**Hand-over after the customer visit: long-nose locking pliers**

The customer supplies service fitters who work on machines, vans and pipework. They want long-nose pliers that reach into tight places, clamp a part and keep hold when the hand lets go. They expect to take 200,000 a year.

What the fitters ask for:

- Lock on anything from thin sheet to 35 mm thick, held at the tips. The setting must be free of steps.
- Grip flat, round and hexagonal work.
- Give 400 N at the tips for no more than 150 N of hand force.
- Lock and let go with one hand. Letting go at that grip may take 80 N from one finger.
- A strong man squeezes with 250 N. That must not break the tool.
- Cut annealed steel wire of 1.5 mm.

Size and mass:

- Tips no wider than 6 mm, with a gripping face at least 40 mm long.
- The tool goes into a pocket of the fitters' tool roll: at most 185 mm long, 50 mm high and 13 mm thick, locked with the jaws shut.
- At most 180 g, because it is often held overhead.

It lives in a damp toolbox with oil and swarf and must not rust there. It need not insulate against electricity.

The shelf price is about 25 euro, so the works cost should stay under 6 euro.

The maker is a hand-tool works. Its presses form open sections but can't close sheet into a tight tube.

**Design reasoning**

## What 400 N at the tips asks of the rest

Tips and hand share 185 mm. With jaws of about 63 mm, the middle of the hand sits some 80 mm behind the pivot. Plain pliers would need 400 × 63.5 / 80 = 320 N, all the time. The brief allows 150 N, and none once the tool is locked. So the hand needs a gain that rises as the jaws meet the work, and a lock that needs no hand.

Four cases size the tool: 400 N at the very tips, a 250 N squeeze, wire in the cutter, and a finger on the release.

## Choosing the layout

| Question | Chosen | Also weighed | Why it loses |
|---|---|---|---|
| Holding the grip | Linkage that passes its centre line | Ratchet on plain pliers | The hand still has to reach 320 N |
| Setting the gap | Screw behind the link | Jaw pivot in a stepped slot | Sets in steps |
| Handles | Pressed channels | Two solid bars, 10 × 11 × 95 mm | 164 g of the 180 g, before any jaw |
| Letting go | Lever inside the moving handle | Pulling the handles apart | Takes a second hand |
| Jaws | Forged | Milled from bar | Bar over 9 mm thick, cut to under 5 mm over the plate, 400,000 times a year: too dear for a 6 euro tool |
| Screw's thread | Nut welded to the handle | Handle's tail wrapped into a neck | The presses can't close a tight tube |

## The linkage and its 0.5 mm

The moving jaw turns on the fixed handle. The moving handle is pivoted 20 mm below that point. A link runs from the moving handle, 19 mm from that handle's pivot, to the adjusting screw, where its round heel is centred 49.8 mm away.

When locked, the push runs from the heel's centre to the handle pivot, 18.2 mm from the jaw pivot. It is 400 × 63.5 / 18.2 = 1.4 kN.

The toggle pivot then lies 0.52 mm past that line, so the load keeps the handle shut. A hump on the link rests on the release lever's nose, which lies on the handle's floor. That is the stop. Handle and link lock at the same angle to each other at every setting, so the 0.52 mm holds at every gap. A deeper lock would hold more surely but take more finger force.

## Setting the gap with one screw

One turn of M6 × 1 moves the tips about 3.2 mm near the closed end: 63.5 × 0.93 / 18.2. Fourteen turns out give a 42 mm locked gap. The lead angle is 3.4 degrees, below the friction angle, so the load can't turn the screw.

The link has no pin at the screw. Its round heel rests on the flat tip, and the back of the handle takes the 0.5 kN side thrust. This saves a slider and a rivet. A pip makes the heel 5.76 mm thick, so it can't leave through the handle's 5 mm slot.

An extension spring opens the jaw and keeps the heel on the screw. Its rate is 70,000 × 0.6⁴ / (8 × 3.4³ × 25) = 1.15 N/mm. With 12 mm of stretch it pulls 14 N shut, and 3 N wide open.

## Jaws that grip first and cut second

The gripping face is 45 mm long. The front 26 mm has teeth at 1.1 mm pitch. Behind it a hollow with 1.8 mm teeth takes round and hexagonal work. The pads are 5 mm wide at the tip and 9.4 mm at the rear.

Each straight face slopes 3.2 degrees, so the two are parallel at a 7.2 mm gap. Thinner work is held toward the tips. On wider work the faces open toward the tips, by about 25 degrees at 35 mm.

The cutter lies 8.5 to 18.6 mm from the pivot. The jaw moment of the 400 N case gives 400 × 63.5 / 13.6 = 1.9 kN at its middle. Shearing 1.5 mm wire takes about 1.77 mm² × 400 MPa = 0.7 kN.

If blade and anvil met first, the tips would not hold thin sheet. The anvil is therefore relieved by 0.7 degrees, which leaves 0.2 mm in front and 0.09 mm at the rear when the tips touch. For a clean cut the user turns the screw half a turn in, and the jaws have to flex until the blade lands. The force for that is still to be worked out.

The fixed jaw hangs on two rivets 17.7 mm apart. The front one takes 400 × 71 / 17.7 = 1.6 kN, or 61 MPa in double shear. Between them the tang narrows to about 7.3 mm over the moving jaw's ear. There 12 N·m on 4.86 × 7.3 mm gives about 275 MPa, and an estimated 320 MPa once draft and bevels are counted.

## Letting go

The locked link presses the lever's nose with 1,400 × 0.52 / 23 = 32 N. The lever gains 2.4 at first and 1.7 at the end, so the finger needs about 13 N before friction, and an estimated 27 N with it. Its 6.4 degrees of travel bring the toggle about 0.7 mm back across centre.

## Materials and processes at 200,000 a year

| Piece | Material | Process, and what it asks of the shape |
|---|---|---|
| Fixed handle | 16MnCr5 sheet, 1.52 mm | Press, pierce, curl while soft, case-harden; one thickness |
| Neck | 16MnCr5 | Cold-head, weld on, tap; a spigot to centre it |
| Both jaws | 42CrMo4 | Forge, broach, harden, grind; 5 degrees of draft, teeth straight across |
| Moving handle | C45 sheet, 1.52 mm | Press, pierce, harden; parallel walls and an open mouth |
| Toggle link | C45 plate, 4.76 mm | Blank, half-shear, coin, drill; rounded corners |
| Release lever | C45 sheet, 1.21 mm | As the moving handle |
| Lever grip | TPE | Moulded over the lever; a barb to hold it |
| Adjusting screw | 23MnB4 | Head, roll thread and knurl |
| Spring | Stainless spring wire 1.4310, 0.6 mm | Coil with open hooks |
| Tang and pivot rivets | 23MnB4 | Cold-head; shoulders on the pivots |
| Lever rivet | C10C | Cold-head |

Forging and one stroke of the broach for teeth and anvil serve the cost aim. The broach also holds the anvil's relief true to the tips. All steel parts but the spring are nickel plated. Oil alone wouldn't keep the spring from rusting in a damp toolbox, so its wire is stainless. That is about a seventh less stiff than plain spring steel, so the opening of the jaw has to be tried with it. No finished part is bought in, only wire, strip, bar and TPE.

The tang rivets swell to fill their 4.1 mm holes and clamp the jaw. The pivot rivets have a 4 mm shank whose shoulder bears on the far cheek, so heading them can't pinch the moving parts. The moving jaw and link keep 0.1 mm of side play.

## Building it up

1. Close the soft fixed handle round the neck's spigot, weld, tap, harden and plate.
2. Seat the fixed jaw and set its two rivets.
3. Feed the link's heel in ahead of the slot and slide it back.
4. Mould the grip on the lever, and rivet the lever into the moving handle.
5. Rivet that handle to the link.
6. Slide in the moving jaw and set its two pivots.
7. Hook in the spring, run in the screw, oil and try the tool.

## Against the brief

| Target | Verdict |
|---|---|
| Locks on thin sheet to 35 mm, without steps | Range met: 0 to 42 mm; hold on wide work to be tested |
| Flat, round and hexagonal work | Met in shape; grip to be tested |
| 400 N for 150 N of hand force | To be tested; estimate 50 N |
| Lock and let go with one hand | Lever lies in the moving handle; reach over the open handles to be tried |
| Release within 80 N at that grip | To be tested; estimate 27 N |
| Survives a 250 N squeeze | Open: the tang yields at its notch and must be deepened; see below |
| Cuts 1.5 mm wire | To be tested |
| Tips 6 mm, face 40 mm | Met: 5 mm and 45 mm |
| 185 × 50 × 13 mm | Met: 165 × 41 × 11.2 mm |
| 180 g | Met by volume: 153 g |
| No rust | Spring stainless; plated parts to be tested |
| Works cost under 6 euro | Not costed; each piece and the assembly to be priced before release |

What I accept, and the one point that I don't:

- **Hard squeeze.** 250 N puts an estimated 4.5 kN in the link. Release then takes about 90 N. With the work at the very tips, the notch in the tang just yields at its ridge: 4.5 / 1.4 × 320 MPa is about 1,030 MPa. I don't accept that. The tang must become deeper there, with the handle's back raised over it, and the sum be done again before release.
- **Shallow lock.** Scatter of about 0.16 mm leaves some tools at 0.36 mm past centre. They still lock.
- **Wide settings.** Beyond 8 turns out, full opening slides the heel off the screw. It stays in the handle and finds the tip again on closing. The screw has no outer stop.
- **Side play.** At the end of the moving handle it may exceed 0.9 mm; to be measured.

design.py (build123d, millimetres) builds the pieces and their assembly, and ends with product, the parts list, where each made piece names the folder of its shop programs.

FILE: design.py
from itertools import pairwise
from math import radians, sqrt, tan

from build123d import *


# The linkage, in the middle plane of the tool
JAW_PIVOT = Vector(0, 0)
HANDLE_PIVOT = Vector(-1, -20)
TOGGLE_PIVOT = Vector(16.5, -12.5)
LEVER_PIVOT = Vector(53, -15)
TANG_RIVETS = [Vector(-8.9, 7.6), Vector(8.8, 6.4)]
SCREW_Y = 5.4
FOOT = Vector(63, SCREW_Y)  # centre of the link's round heel, which puts the toggle pivot 0.5 past centre
NOSE_Y = -15.2  # where the link's hump lands on the lever's nose
JAW_SHUT, JAW_OPEN, HANDLE_OPEN, TOGGLE_OPEN = -0.1, 46, 98, 67  # travels
LEVER_TRAVEL, TOGGLE_THROW, SCREW_TURNS = 6.4, 5.2, (-1.5, 14)  # the toggle is on centre at 2.1 of its throw
PLATE, SIDE_PLAY = 4.76, 0.1  # moving jaw and link are of one thickness (3/16 inch), and both handles fit it

# Rivets as set: shank, tenon in the far cheek, head, height of the head
RIVET_PLAY, RIVET_RIM = 0.1, 0.2  # a rivet goes into its holes with this play
PIVOT_RIVET, LEVER_RIVET = (4, 3.5, 6, 1.4), (2.5, 2, 3.6, 0.9)  # the shoulder holds the cheeks apart
HOLE, LEVER_HOLE = PIVOT_RIVET[0] + RIVET_PLAY, LEVER_RIVET[0] + 2 * RIVET_PLAY
RIVET = (HOLE, HOLE, *PIVOT_RIVET[2:])  # swells until it fills the holes of tang and cheeks

# Jaws. Pad, teeth and cutter are measured along and across the line on which the jaws meet.
JAW_ANGLE = 11.4
TIP, OVAL, PAD_END, CUTTER_END = -63.5, -37.5, -18.6, -8.5
FIXED_T, MOVING_T = PLATE + SIDE_PLAY, PLATE  # the tang fills the channel, and its rivets clamp it
TIP_W, PAD_TAPER, DRAFT, PAD_DRAFT = 5, 2.8, 5, 15  # width, taper and drafts
GROUND_X = -17.3  # the plate is ground from here back, where it lies between the cheeks
TIP_GAP, FACE_ANGLE, OVAL_R, OVAL_TOP, BROACH_W = 0.1, 3.2, 25, (-27.5, 3.45), 20
FINE_TEETH, OVAL_TEETH = (-61.7, 1.1, 22, 0.45), (-36.3, 1.8, 9, 0.65)  # first root, pitch, count, depth
BLADE, ANVIL = (0.3, 27), (2.4, 45)  # land, angle of the bevels
ANVIL_RELIEF = 0.7  # degrees about the jaw pivot: the tips meet first, and the cutter closes as the jaws flex
EYE, EYE_D = Vector(1.1, -12.2), 2.7
RECESS_L, RECESS_W, RECESS_SLOPE = 10, 4, 12  # thins the eye's rim from the far side, so that the spring's hook goes round it
FIXED_JAW_HOLES = [(place, HOLE) for place in TANG_RIVETS]
MOVING_JAW_HOLES = [(JAW_PIVOT, HOLE), (HANDLE_PIVOT, HOLE), (EYE, EYE_D)]
# Outlines are lists of corners: x, y, radius
PAD = [(TIP - 2, -2, 0), (PAD_END, -2, 0), (PAD_END, 7.4, 5.5), (TIP - 2, 2.4, 0)]
BITE = [(TIP, -1, 0.6), (OVAL, 0.5, 5), (OVAL_TOP[0], 3, 20), (PAD_END - 1, 0.6, 0.6), (PAD_END - 0.6, -1, 0.6),
        (CUTTER_END, -1, 2), (CUTTER_END + 2, 0.8, 1)]  # the gripping side as forged, with stock for the broach
TANG_TOP, TANG_EDGE = [(13.2, 10.8, 2.5), (-2.5, 11.9, 0), (-16.5, 12.1, 1)], 1.6  # follows the channel's back, and is bevelled from that height
FIXED_JAW = [(-3.3, 4.5, 4.4), (2.5, 4.5, 4.4), (7.5, -1.5, 1.5), (13.2, 2, 4),
             *TANG_TOP, (-62.7, -10.1, 0.8)]  # tang, with the lobe that stops the open jaw
MOVING_JAW = [(-2.8, 3.9, 3.9), (4.3, 3.9, 4.4), (4.3, -24.4, 4.5), (-2.2, -24.4, 4.5),
              (-11.5, -18.5, 26), (-61.6, -15.1, 1.2)]  # ear round the jaw pivot

# Channels are lists of rows: x, y of the back, height before trimming, half width, corner radius
SHEET, LEVER_SHEET, WALL = 1.52, 1.21, 30  # 16 and 18 gauge
CHEEK, BARREL, WAIST = FIXED_T / 2 + SHEET, 5.3, 4.7  # half widths

BACK, SLOT_X, BARREL_END, NECK_X, HANDLE_END = SCREW_Y + BARREL, 46, 78, 81.5, 89.4
NECK_D, COLLAR_L, SLOT_W, SLOT_END_W = 8, 2.5, 5, 2
SPIGOT_D, SPIGOT_L = 7, 1.5  # the tail is closed round it, which centres the neck and backs the weld
COLLAR_D = SPIGOT_D + 2 * SHEET
FIXED_ROWS = [(-16, 13.7, -WALL, CHEEK, 2.7), (-8, 13.8, -WALL, CHEEK, 2.7), (0, 13.5, -WALL, CHEEK, 2.7),
              (13, 12.6, -WALL, CHEEK, 2.8), (24, 11.8, -24, 4.4, 3.8), (34, 11.2, -20, 4.9, 4.6),
              (48, 10.8, -17.4, BARREL, 5.2), (55, BACK, -11.8, BARREL, 5.2), (BARREL_END, BACK, -11.8, BARREL, 5.2),
              (NECK_X, SCREW_Y + COLLAR_D / 2, -COLLAR_D, COLLAR_D / 2, 4.95)]
FIXED_SIDE = [(-15.1, 16, 0), (-14.5, 3, 25), (-9, -9.7, 9.5), (9, -4, 60), (32, 0.8, 50), (51, -1.1, 0),
              (HANDLE_END, -1.1, 0), (HANDLE_END, 16, 0)]
FIXED_HANDLE_RIVETS = [(JAW_PIVOT, PIVOT_RIVET), *[(place, RIVET) for place in TANG_RIVETS]]
TAB_ROOT, TAB_L, TAB_W, TAB_ANGLE = Vector(43.6, 10.6), 6.2, 2, 45  # lanced tab for the spring

# Moving handle, from the handle pivot
MOVING_ROWS = [(-8, -10.2, WALL, CHEEK, 2.7), (8, -4.6, WALL, CHEEK, 2.8), (21, -0.7, WALL, CHEEK, 3.2),
               (33, 0.7, WALL, 4.3, 4.1), (50, -1.1, WALL, WAIST, 4.5), (58, -3.3, WALL, WAIST, 4.5),
               (68, -5.7, WALL, 5, 4.8), (84, -7.3, WALL, BARREL, 5.1), (93, -6.9, WALL, BARREL, 5.1)]
MOVING_SIDE = [(-4.8, 3.2, 4.6), (-4.6, -5.2, 4.4), (2, -4.2, 3), (5.3, -2.6, 1.6), (8.5, -7, 0), (8.5, -10, 0), (92, -10, 0),
               (92, -6.1, 0), (81, -4.5, 40), (64.3, 0.2, 14), (55.6, 8.6, 9), (38, 9.1, 90), (18, 12.6, 12)]
SPOON_END, SPOON_R = 90.6, 5.2
MOVING_HANDLE_RIVETS = [(Vector(), PIVOT_RIVET), (TOGGLE_PIVOT - HANDLE_PIVOT, PIVOT_RIVET), (LEVER_PIVOT - HANDLE_PIVOT, LEVER_RIVET)]

# Adjusting screw, M6 x 1 (ISO 261), from its flat tip
THREAD_D, PITCH, SHANK_L, KNOB_D, KNOB_L, KNURLS, KNURL_DEPTH, KNURL_ANGLE = 6, 1, 30.3, 10, 6, 20, 0.4, 38
POINT_D, POINT_L = 4.5, 1.2
BLANK_D = 5.26  # pitch diameter within 6g (ISO 965: 5.21 to 5.32), also when it is plated
THREAD_FROM, THREAD_TO = POINT_L + 0.8, SHANK_L - 1.5 * PITCH

# Toggle link, from the toggle pivot
HEEL, HEEL_R, HEEL_BALL = FOOT - TOGGLE_PIVOT, 3.3, BARREL - SHEET  # the screw pushes the heel, whose coined edges slide on the barrel's back
HEEL_ARC = (-115, 137)  # from shank to shank
PIP_D, PIP_H = 3, 1  # half sheared out of the heel; it keeps the link behind the lips
TOE_ANGLE, TOE_FROM, TOE_BEVEL = 220, 5.6, 30  # the toe ends the opening on the moving handle's floor; its coined bevels clear the corners
HUMP = NOSE_Y - TOGGLE_PIVOT.Y + 0.04  # room for plating and the nose's burr
HUMP_R = 30  # the lever meets this crown with a short arm at first, and with a long one at last
LINK = [(-3.5, 3.1, 4), (-9.8, -1.2, 2), (0.5, -5.8, 6), (10, HUMP + 2.1, 6), (20.2, HUMP, HUMP_R), (25.3, HUMP, 1.4), (25.4, 4.8, 7),
        (40, 13, 10), *[tuple(HEEL + Vector(HEEL_R, 0).rotate(Axis.Z, angle)) for angle in HEEL_ARC], (20.3, 13.3, 2), (17.2, 8.3, 3.2), (13.2, 10.4, 1)]

# Release lever, from the lever pivot; its nose, and its barbed tail in the grip
NOSE, NOSE_X, GRIP_X, TAIL_X = NOSE_Y - LEVER_PIVOT.Y, -20, 15, 34
LEVER_ROWS = [(-21, -2.7, WALL, 2.4, 2.3), (-16, -2.9, WALL, 2.4, 2.3), (-8, -3.6, WALL, 2.7, 2.6), (0, -4.7, WALL, 3, 2.8),
              (8, -5.8, WALL, 2.7, 2.6), (16, -6.3, WALL, 2.4, 2.3), (26, -5.9, WALL, 2.7, 2.6), (36, -4.8, WALL, 2.5, 2.4)]
LEVER_SIDE = [(NOSE_X, -9, 0), (TAIL_X, -9, 0), (TAIL_X, -2.8, 1), (26.5, -1.8, 0.4), (26, -3, 0.4), (GRIP_X, -3, 0), (GRIP_X, -1.9, 0),
              (7, -1.2, 12), (0, 4.4, 3.2), (-9, NOSE, 4), (NOSE_X, NOSE, 0.6)]
GRIP_ROWS = [(GRIP_X, -7, 5.6, 3.1, 2.4), (20, -7.2, 6.2, 3.6, 2.9), (26, -7, 6.9, 4.1, 3.35), (31, -6.4, 6.2, 4, 3),
             (35, -5.7, 4.8, 3.3, 2.3), (37.6, -5, 2.9, 2.1, 1.35), (38.8, -4.3, 1, 0.7, 0.4)]

# Extension spring, from the crown of its long hook
WIRE_D, SPRING_D, COIL_PITCH, LEG_L, SPRING_ANGLE = 0.6, 4, 1.4, 10.4, 24.3
COILS, REAR_HOOK_L, HOOK_L, HOOK_R, LEG_R = 25, 4, 2.6, 1.6, 1.2
HOOK_SEAT = Vector(0.6, 0, 1.4)  # from the middle of the eye, along the spring and toward the near side
STRETCH = 12  # fitted length less free length: a pull of 14 N shut, and 3 N wide open
SPRING_L = LEG_L + COILS * COIL_PITCH + REAR_HOOK_L  # between the hooks' wires
SPRING_AT = EYE + HOOK_SEAT.rotate(Axis.Z, SPRING_ANGLE)
SPRING_WAY = Vector(SPRING_L, 0, -HOOK_SEAT.Z).normalized().rotate(Axis.Z, SPRING_ANGLE)


def outline(corners):
    """A face with rounded corners."""
    with BuildSketch() as sketch:
        with BuildLine():
            FilletPolyline([c[:2] for c in corners], radius=[c[2] for c in corners], close=True)
        make_face()
    return sketch.face()


def drafted(corners, angle):
    """An outline that rises from the forging's parting with draft."""
    with BuildPart() as prism:
        extrude(outline(corners), 5, dir=(0, 0, 1))
        draft(prism.faces().filter_by(Plane.XY, reverse=True), Plane.XY, angle)
    return prism.part


def faired(rows, count):
    """Rows at even steps, on curves that pass through the given ones without overshooting."""
    rates = [[(q - p) / (b[0] - a[0]) for p, q in zip(a, b)] for a, b in pairwise(rows)]
    slopes = [rates[0], *([2 * p * q / (p + q) if p * q > 0 else 0 for p, q in zip(a, b)] for a, b in pairwise(rates)), rates[-1]]
    for i in range(count + 1):
        x = rows[0][0] + (rows[-1][0] - rows[0][0]) * i / count
        k = sum(row[0] < x for row in rows[1:-1])
        step = rows[k + 1][0] - rows[k][0]
        t = (x - rows[k][0]) / step
        yield [a + t * t * (3 - 2 * t) * (b - a) + step * t * (1 - t) * ((1 - t) * p - t * q)
               for a, b, p, q in zip(rows[k], rows[k + 1], slopes[k], slopes[k + 1])]


def channel(rows, inset=0):
    """The solid that a channel's outside wraps; with inset, the room inside it."""
    with BuildPart() as body:
        for x, back, height, half, radius in faired(rows, 3 * len(rows)):
            with BuildSketch(Plane.YZ.offset(x)), Locations((back + height / 2, 0)):
                RectangleRounded(abs(height) - 2 * inset, 2 * (half - inset), radius - inset)
        loft()
    return body.part


def pressing(rows, sheet, side):
    """A channel of one thickness, trimmed to its outline from the side."""
    with BuildPart() as part:
        add(channel(rows))
        extrude(outline(side), BARREL + 1, both=True, mode=Mode.INTERSECT)
        add(channel(rows, sheet), mode=Mode.SUBTRACT)
    return part.part


def on_jaw(side, along, across, radius=0):
    """A corner given along and across the jaws' line; side is 1 for the fixed jaw, -1 for the moving one."""
    point = Vector(along, side * across).rotate(Axis.Z, JAW_ANGLE)
    return point.X, point.Y, radius


def crest(along):
    """How far the crests of the teeth stand off the jaws' line."""
    if along <= OVAL:
        return TIP_GAP / 2 + (along - TIP) * tan(radians(FACE_ANGLE))
    return OVAL_TOP[1] - OVAL_R + sqrt(OVAL_R**2 - (along - OVAL_TOP[0]) ** 2)


def tooth_cut(side):
    """What the broach takes off: straight teeth, the toothed oval and the cutter's face."""
    line = [(TIP - 1, -BROACH_W), (TIP - 1, TIP_GAP / 2), (TIP, TIP_GAP / 2)]
    for first, pitch, count, depth in (FINE_TEETH, OVAL_TEETH):
        for root in (first + i * pitch for i in range(count)):
            line += [(root - depth, crest(root - depth)), (root, crest(root) + depth), (root + depth, crest(root + depth))]
    relief = tan(radians(ANVIL_RELIEF)) if side > 0 else 0
    cutter = [(along, -along * relief) for along in (PAD_END - 0.2, CUTTER_END + 2)]
    line += [(PAD_END - 0.6, crest(PAD_END - 0.6)), *cutter, (CUTTER_END + 2, -BROACH_W)]
    return [on_jaw(side, *point)[:2] for point in line][::-side]


def jaw_forging(corners, side, thickness, stock=0):
    """A drafted plate with a wider, tapering pad; stock stands on the faces that are ground."""
    flank = Plane(Rot(0, 0, JAW_ANGLE) * Pos(TIP, 0, TIP_W / 2 + stock) * Rot(0, -PAD_TAPER, 0))
    with BuildPart() as forging:
        add(drafted([on_jaw(side, *c) for c in PAD], PAD_DRAFT).moved(Pos(Z=thickness / 2)))
        split(bisect_by=flank, keep=Keep.BOTTOM)
        Box(-3 * TIP, -TIP, thickness / 2, align=(Align.CENTER, Align.CENTER, Align.MIN))
        if stock:
            with BuildSketch(Plane.XY.offset(thickness / 2)), Locations((GROUND_X, 0)):
                Rectangle(-TIP, -TIP, align=(Align.MIN, Align.CENTER))
            extrude(amount=stock, taper=60)
        add(drafted([on_jaw(side, *c) for c in BITE] + corners, DRAFT), mode=Mode.INTERSECT)
        mirror(about=Plane.XY)
    return forging.part


def fixed_forging(stock=0):
    """The tang's top edges are bevelled to lie in the corners of the channel."""
    with BuildPart() as forging:
        add(jaw_forging(FIXED_JAW, 1, FIXED_T, stock))
        for (x0, y0, _), (x1, y1, _) in pairwise(TANG_TOP):
            outward = Vector(y1 - y0, x0 - x1).normalized()
            for face in (1, -1):
                split(bisect_by=Plane((x0, y0, face * TANG_EDGE), z_dir=outward + (0, 0, face)), keep=Keep.BOTTOM)
    return forging.part


def eye_recess():
    with BuildPart() as recess:
        with BuildSketch(Location(EYE, SPRING_ANGLE) * Rot(0, -RECESS_SLOPE, 0)), Locations(((RECESS_L - RECESS_W) / 2, 0)):
            SlotOverall(RECESS_L, RECESS_W)
        extrude(amount=-PLATE, taper=-RECESS_SLOPE - DRAFT)
    return recess.part


def moving_forging(stock=0):
    with BuildPart() as forging:
        add(jaw_forging(MOVING_JAW, -1, MOVING_T, stock))
        add(eye_recess(), mode=Mode.SUBTRACT)
    return forging.part


def jaw(forging, side, thickness, cutter, holes):
    """The forging with its teeth, the bevels of its cutter, and its holes."""
    land, angle = cutter
    run = (thickness - land) / 2 / tan(radians(angle))
    with BuildPart() as part:
        add(forging)
        with BuildSketch():
            Polygon(*tooth_cut(side), align=None)
        extrude(amount=6, both=True, mode=Mode.SUBTRACT)
        with BuildSketch(Plane(Rot(0, 0, JAW_ANGLE) * Plane.YZ.offset(PAD_END).location)):
            Polygon((0, land / 2), (side * 2 * run, thickness - land / 2), (0, thickness), align=None)
            mirror(about=Plane.XZ)
        extrude(amount=CUTTER_END - PAD_END, mode=Mode.SUBTRACT)
        for place, diameter in holes:
            with Locations(place):
                Hole(diameter / 2)
    return part.part


def make_fixed_jaw():
    return jaw(fixed_forging(), 1, FIXED_T, ANVIL, FIXED_JAW_HOLES)


def make_moving_jaw():
    return jaw(moving_forging(), -1, MOVING_T, BLADE, MOVING_JAW_HOLES)


def spring_tab():
    """The window that is lanced in the fixed handle's back, and the tab that is bent in from it."""
    way = Vector(1, 0).rotate(Axis.Z, -TAB_ANGLE)
    under = Vector(way.Y, -way.X) * SHEET
    with BuildPart() as window, Locations(TAB_ROOT):
        Box(TAB_L, 2 * SHEET + 1, TAB_W, align=(Align.MIN, Align.CENTER, Align.CENTER))
    with BuildPart() as tab:
        with BuildSketch(), Locations(TAB_ROOT):
            Polygon((0, 0), under, under + way * TAB_L, way * TAB_L, align=None)
        extrude(amount=TAB_W / 2, both=True)
    return window.part, tab.part


def cheek_holes(shank, tenon):
    """The holes in the near and the far cheek. A shoulder keeps its play; what is set fills its hole."""
    return (shank + RIVET_PLAY if shank > tenon else shank), tenon


def pierced(shell, rivets):
    with BuildPart() as handle:
        add(shell)
        for place, rivet_sizes in rivets:
            for size, way in zip(cheek_holes(*rivet_sizes[:2]), (1, -1)):
                with BuildSketch(), Locations(place):
                    Circle(size / 2)
                extrude(amount=way * 2 * BARREL, mode=Mode.SUBTRACT)
    return handle.part


def pierced_and_lanced(shell):
    """The fixed handle's rivet holes and spring tab."""
    window, tab = spring_tab()
    with BuildPart() as handle:
        add(pierced(shell, FIXED_HANDLE_RIVETS))
        add(window, mode=Mode.SUBTRACT)
        add(tab)
    return handle.part


def make_fixed_handle():
    with BuildPart() as shell:
        add(pressing(FIXED_ROWS, SHEET, FIXED_SIDE))
        with BuildSketch(Plane.XZ.offset(-SCREW_Y)):  # slot between the curled lips, closing toward the neck
            Polygon((SLOT_X, -SLOT_W / 2), (BARREL_END, -SLOT_W / 2), (NECK_X, -SLOT_END_W / 2),
                    (NECK_X, SLOT_END_W / 2), (BARREL_END, SLOT_W / 2), (SLOT_X, SLOT_W / 2), align=None)
        extrude(amount=2 * BARREL, mode=Mode.SUBTRACT)
    return pierced_and_lanced(shell.part)


def neck_profile(bore):
    """Half the neck, from the face that is welded."""
    length = HANDLE_END - NECK_X
    return FilletPolyline((bore / 2, -SPIGOT_L), (SPIGOT_D / 2, -SPIGOT_L), (SPIGOT_D / 2, 0), (COLLAR_D / 2, 0),
                          (NECK_D / 2, COLLAR_L), (NECK_D / 2, length), (bore / 2, length), radius=[0, 0, 0, 3, 0.4])


def make_neck():
    with BuildPart() as neck:
        with BuildSketch(Plane.XZ):
            with BuildLine():
                profile = neck_profile(THREAD_D)
                Line(profile @ 1, profile @ 0)
            make_face()
        revolve(axis=Axis.Z)
    return neck.part


def make_moving_handle():
    with BuildPart() as shell:
        add(pressing(MOVING_ROWS, SHEET, MOVING_SIDE))
        with BuildSketch(Plane.XZ):  # round end of the spoon
            RectangleRounded(2 * SPOON_END, 2 * BARREL, SPOON_R)
        extrude(amount=WALL, both=True, mode=Mode.INTERSECT)
    return pierced(shell.part, MOVING_HANDLE_RIVETS)


def coined_link():
    """The link before its eye is drilled."""
    toe = Vector(1, 0).rotate(Axis.Z, TOE_ANGLE)
    with BuildPart() as link:
        with Locations(HEEL):
            Sphere(HEEL_BALL)
            Cylinder(HEEL_R, PLATE, mode=Mode.INTERSECT)
        extrude(outline(LINK), PLATE / 2, dir=(0, 0, 1), both=True)
        for face in (1, -1):
            split(bisect_by=Plane(toe * TOE_FROM + (0, 0, face * PLATE / 2), z_dir=toe * tan(radians(TOE_BEVEL)) + (0, 0, face)), keep=Keep.BOTTOM)
        for face, mode in ((1, Mode.ADD), (-1, Mode.SUBTRACT)):
            with BuildSketch(Plane.XY.offset(face * PLATE / 2)), Locations(HEEL):
                Circle(PIP_D / 2)
            extrude(amount=PIP_H, mode=mode)
    return link.part


def make_toggle_link():
    with BuildPart() as link:
        add(coined_link())
        Hole(HOLE / 2)
    return link.part


def make_release_lever():
    with BuildPart() as lever:
        add(pressing(LEVER_ROWS, LEVER_SHEET, LEVER_SIDE))
        Hole(LEVER_HOLE / 2)
    return lever.part


def make_lever_grip():
    with BuildPart() as grip:
        add(channel(GRIP_ROWS))
        add(make_release_lever(), mode=Mode.SUBTRACT)
    return grip.part


def screw_profile():
    """Half the screw as it is headed, before its thread is rolled."""
    point, shank, knob = POINT_D / 2, BLANK_D / 2, KNOB_D / 2
    with BuildLine() as profile:
        FilletPolyline((0, 0), (point, 0), (point, POINT_L), (shank, THREAD_FROM), (shank, SHANK_L), (knob, SHANK_L),
                       (knob, SHANK_L + KNOB_L), (0, SHANK_L + KNOB_L), radius=[0.2, 0, 0, 0.5, 0.9, 1.3])
    return profile.wire()


def make_adjusting_screw():
    with BuildPart() as screw:
        with BuildSketch(Plane.XZ):
            with BuildLine():
                add(profile := screw_profile())
                Line(profile @ 1, profile @ 0)
            make_face()
        revolve(axis=Axis.Z)
        with BuildSketch(Plane.XY.offset(THREAD_FROM)):
            Circle(THREAD_D / 2)
        extrude(amount=THREAD_TO - THREAD_FROM)
        with PolarLocations(KNOB_D / 2 + 0.7 - KNURL_DEPTH, KNURLS), Locations((0, 0, SHANK_L + KNOB_L / 2 - 0.2)):  # diamond knurl
            with Locations(Rot(KNURL_ANGLE, 0, 0), Rot(-KNURL_ANGLE, 0, 0)):
                Box(1, 1, KNOB_L + 1, rotation=(0, 0, 45), mode=Mode.SUBTRACT)
    return screw.part

def make_spring():
    radius = (SPRING_D - WIRE_D) / 2
    coil = Helix(COIL_PITCH, COILS * COIL_PITCH, radius, center=(0, 0, LEG_L))
    leg = FilletPolyline((-radius, 0, HOOK_L), (-radius, 0, 0), (radius, 0, 0),
                         coil @ 0 - coil % 0 * 1.3, coil @ 0, radius=[HOOK_R, HOOK_R, LEG_R])
    hook = FilletPolyline(coil @ 1, coil @ 1 + coil % 1 * 1.6, (radius, 0, SPRING_L), (-radius, 0, SPRING_L),
                          (-radius, 0, SPRING_L - HOOK_L), radius=[LEG_R, HOOK_R, HOOK_R])
    with BuildPart() as spring:
        for path in (leg, coil, hook):
            with BuildSketch(path ^ 0):
                Circle(WIRE_D / 2)
            sweep(path=path, is_frenet=path is coil)
    return spring.part


def rivet(shank, tenon, head, height, half_grip):
    rim, shoulder = half_grip + RIVET_RIM, SHEET - half_grip
    step = [(shank / 2, shoulder), (tenon / 2, shoulder)] if shank > tenon else []
    with BuildPart() as part:
        with BuildSketch(Plane.XZ):
            with BuildLine():
                Polyline((head / 2, rim), (head / 2, half_grip), (shank / 2, half_grip), *step,
                         (tenon / 2, -half_grip), (head / 2, -half_grip), (head / 2, -rim))
                for face in (1, -1):
                    TangentArc((0, face * (half_grip + height)), (head / 2, face * rim), tangent=(1, 0))
                Line((0, half_grip + height), (0, -half_grip - height))
            make_face()
        revolve(axis=Axis.Z)
    return part.part


def make_rivet():
    return rivet(*RIVET, CHEEK)


def make_pivot_rivet():
    return rivet(*PIVOT_RIVET, CHEEK)


def make_lever_rivet():
    return rivet(*LEVER_RIVET, WAIST)


if __name__ == "__main__":
    MIDDLE = Vector(0, 0, WAIST + LEVER_RIVET[3])  # height of the middle plane
    UP = [0, 0, 1]

    def at(point):
        return Location(MIDDLE + point)

    tang_rivet, pivot_rivet = make_rivet(), make_pivot_rivet()
    assembly = Compound(children=[
        at(JAW_PIVOT) * make_fixed_handle(),  # Fixed handle-1
        at(Vector(NECK_X, SCREW_Y)) * Rot(0, 90, 0) * make_neck(),  # Neck-1
        at(JAW_PIVOT) * make_fixed_jaw(),  # Fixed jaw-1
        at(JAW_PIVOT) * make_moving_jaw(),  # Moving jaw-1
        at(HANDLE_PIVOT) * make_moving_handle(),  # Moving handle-1
        at(TOGGLE_PIVOT) * make_toggle_link(),  # Toggle link-1
        at(LEVER_PIVOT) * make_release_lever(),  # Release lever-1
        at(LEVER_PIVOT) * make_lever_grip(),  # Lever grip-1
        at(FOOT + (HEEL_R, 0)) * Rot(0, 90, 0) * make_adjusting_screw(),  # Adjusting screw-1
        Location(Plane(MIDDLE + SPRING_AT, x_dir=UP, z_dir=SPRING_WAY)) * make_spring(),  # Spring-1
        *[at(place) * tang_rivet for place in TANG_RIVETS],  # Rivet
        *[at(place) * pivot_rivet for place in (JAW_PIVOT, HANDLE_PIVOT, TOGGLE_PIVOT)],  # Pivot rivet
        at(LEVER_PIVOT) * make_lever_rivet(),  # Lever rivet-1
    ])

    def hinge(name, on, moves, pivot, **more):
        return {"name": name, "type": "hinge", "on": on, "moves": moves, "at": MIDDLE + pivot, "axis": UP, **more}

    def plated(folder, material, **more):
        return {"folder": folder, "material": material, "finish": "nickel", **more}

    TIPS = MIDDLE + on_jaw(1, TIP + 2, 0)
    product = {
        "name": "Long-nose locking pliers",
        "yearly": 200000,
        "pieces": {
            "Fixed handle": plated("fixed_handle", "case-hardening steel 16MnCr5", set=True),
            "Neck": plated("neck", "case-hardening steel 16MnCr5",
                           threads=[{"male": False, "d": THREAD_D, "pitch": PITCH, "from": [0, 0, HANDLE_END - NECK_X], "to": [0, 0, -SPIGOT_L]}]),
            "Fixed jaw": plated("fixed_jaw", "alloy steel 42CrMo4"),
            "Moving jaw": plated("moving_jaw", "alloy steel 42CrMo4"),
            "Moving handle": plated("moving_handle", "steel C45"),
            "Toggle link": plated("toggle_link", "steel C45"),
            "Release lever": plated("release_lever", "steel C45"),
            "Lever grip": {"folder": "lever_grip", "material": "TPE", "finish": "#f0541e plastic"},
            "Adjusting screw": plated("adjusting_screw", "bolt steel 23MnB4",
                                      threads=[{"male": True, "d": THREAD_D, "pitch": PITCH, "from": [0, 0, THREAD_FROM], "to": [0, 0, THREAD_TO]}]),
            "Spring": {"folder": "spring", "material": "stainless spring steel 1.4310", "finish": "steel"},
            "Rivet": plated("rivet", "bolt steel 23MnB4", set=True),
            "Pivot rivet": plated("pivot_rivet", "bolt steel 23MnB4", set=True),
            "Lever rivet": plated("lever_rivet", "cold-heading steel C10C", set=True),
        },
        "bodies": {
            "frame": ["Fixed handle-1", "Neck-1", "Fixed jaw-1", "Rivet-1", "Rivet-2", "Pivot rivet-1"],
            "jaw": ["Moving jaw-1"],
            "handle": ["Moving handle-1", "Pivot rivet-2", "Pivot rivet-3", "Lever rivet-1"],
            "link": ["Toggle link-1"],
            "lever": ["Release lever-1", "Lever grip-1"],
            "screw": ["Adjusting screw-1"],
        },
        "joins": [["Neck-1", "Fixed handle-1", "weld"],  # TIG, round the collar, and dressed flush
                  *[[copy, "Fixed handle-1", "stake"] for copy in ("Rivet-1", "Rivet-2", "Pivot rivet-1")],
                  *[[copy, "Fixed jaw-1", "stake"] for copy in ("Rivet-1", "Rivet-2")],
                  *[[copy, "Moving handle-1", "stake"] for copy in ("Pivot rivet-2", "Pivot rivet-3", "Lever rivet-1")],
                  ["Lever grip-1", "Release lever-1", "overmould"]],
        "joints": [
            # Jaw and handle follow toggle and screw; the handle has no stop of its own
            hinge("jaw", "frame", "jaw", JAW_PIVOT, range=[JAW_SHUT, JAW_OPEN]),
            hinge("handle", "jaw", "handle", HANDLE_PIVOT, range=[-HANDLE_OPEN, -JAW_SHUT]),
            hinge("toggle", "handle", "link", TOGGLE_PIVOT, range=[0, TOGGLE_OPEN]),  # 0 is locked, past centre
            # The lever doesn't wait for the toggle: its nose pushes the link's hump that far
            hinge("release", "handle", "lever", LEVER_PIVOT, range=[-LEVER_TRAVEL, 0], after={"toggle": TOGGLE_THROW}, holds_by="hand"),
            # The range in which the tool works, set with the handles half open. The screw has no stop: it runs in
            # to the end of its thread, and comes out at 21 turns, leaving the link's heel in the barrel
            {"name": "adjust", "type": "screw", "on": "frame", "moves": "screw", "at": MIDDLE + FOOT, "axis": [1, 0, 0], "pitch": PITCH,
             "range": [360 * turns for turns in SCREW_TURNS], "after": {"toggle": TOGGLE_OPEN / 2}},
        ],
        # No pin: the round heel turns between the screw's tip and the barrel's back. Beyond 8 turns the jaw meets its stop before
        # the toggle does; opening further slides the heel off the screw, along the lips, and closing brings it back
        "loops": [{"between": ["link", "screw"], "type": "ball", "at": MIDDLE + FOOT}],
        "stops": [{"joint": "jaw", "at": JAW_SHUT, "between": ["Moving jaw-1", "Fixed jaw-1"]},
                  {"joint": "jaw", "at": JAW_OPEN, "between": ["Moving jaw-1", "Fixed jaw-1"]},
                  {"joint": "toggle", "at": 0, "between": ["Toggle link-1", "Release lever-1"]},
                  {"joint": "toggle", "at": TOGGLE_OPEN, "between": ["Toggle link-1", "Moving handle-1"]},
                  {"joint": "release", "at": 0, "between": ["Release lever-1", "Moving handle-1"]},
                  {"joint": "release", "at": -LEVER_TRAVEL, "between": ["Lever grip-1", "Moving handle-1"]}],
        "springs": [{"copy": "Spring-1", "from": ["jaw", MIDDLE + SPRING_AT], "to": ["frame", MIDDLE + SPRING_AT + SPRING_WAY * SPRING_L]}],
        "order": [
            # The open channel is laid over the neck's spigot and closed on it; the two are then welded, tapped, hardened and plated as one
            {"group": "weldment", "steps": [{"put": ["Neck-1"]}, {"put": ["Fixed handle-1"], "from": [0, 1, 0], "travel": 15}]},
            {"put": ["@weldment"]},
            {"put": ["Fixed jaw-1"], "from": [0, -1, 0], "travel": 25},
            {"put": ["Rivet-1", "Rivet-2"], "from": UP, "travel": 15},
            {"put": ["Toggle link-1"], "path": [[-8, -1.2, 0], [-3, -0.6, 0], [-4, -2.4, 0], [0, -15, 0]]},  # the pip goes in ahead of the lips
            # The grip is moulded in place, not pushed on
            {"group": "lever", "steps": [{"put": ["Release lever-1"]}, {"put": ["Lever grip-1"], "from": [1, 0, 0], "travel": 25}]},
            {"group": "handle", "steps": [{"put": ["Moving handle-1"]}, {"put": ["@lever"], "from": [0, 1, 0], "travel": 20},
                                          {"put": ["Lever rivet-1"], "from": UP, "travel": 15}]},
            {"put": ["@handle"], "from": [0, -1, 0], "travel": 20},
            {"put": ["Pivot rivet-3"], "from": UP, "travel": 15},
            {"put": ["Moving jaw-1"], "from": [-1, -2, 0], "travel": 35},
            {"put": ["Pivot rivet-1", "Pivot rivet-2"], "from": UP, "travel": 15},
            {"put": ["Spring-1"], "from": [0, -1, 0], "travel": 25},  # hooked in the eye, and stretched over the tab with a rod
            {"put": ["Adjusting screw-1"], "from": [1, 0, 0], "travel": 30},  # screwed in, not pushed
        ],
        "show": [{"move": {"release": -LEVER_TRAVEL, "toggle": TOGGLE_THROW}, "seconds": 0.7},
                 {"move": {"toggle": TOGGLE_OPEN}, "seconds": 1},
                 {"move": {"adjust": 720, "release": 0}, "seconds": 1},
                 {"move": {"toggle": 0}, "seconds": 1.2},
                 {"move": {"release": -LEVER_TRAVEL, "toggle": TOGGLE_THROW}, "seconds": 0.5},
                 {"move": {"toggle": TOGGLE_OPEN / 2, "release": 0, "adjust": 0}, "seconds": 1},
                 {"move": {"toggle": 0}, "seconds": 0.8}],
        "stands": False,
        "spec": {"size": [165, 41, 11],
                 "loads": [{"on": "Fixed jaw-1", "newtons": 400, "way": [0, 1, 0], "at": TIPS},
                           {"on": "Moving jaw-1", "newtons": 400, "way": [0, -1, 0], "at": TIPS},
                           {"joint": "toggle", "newtons": 250}, {"joint": "release", "newtons": 80}]},
    }
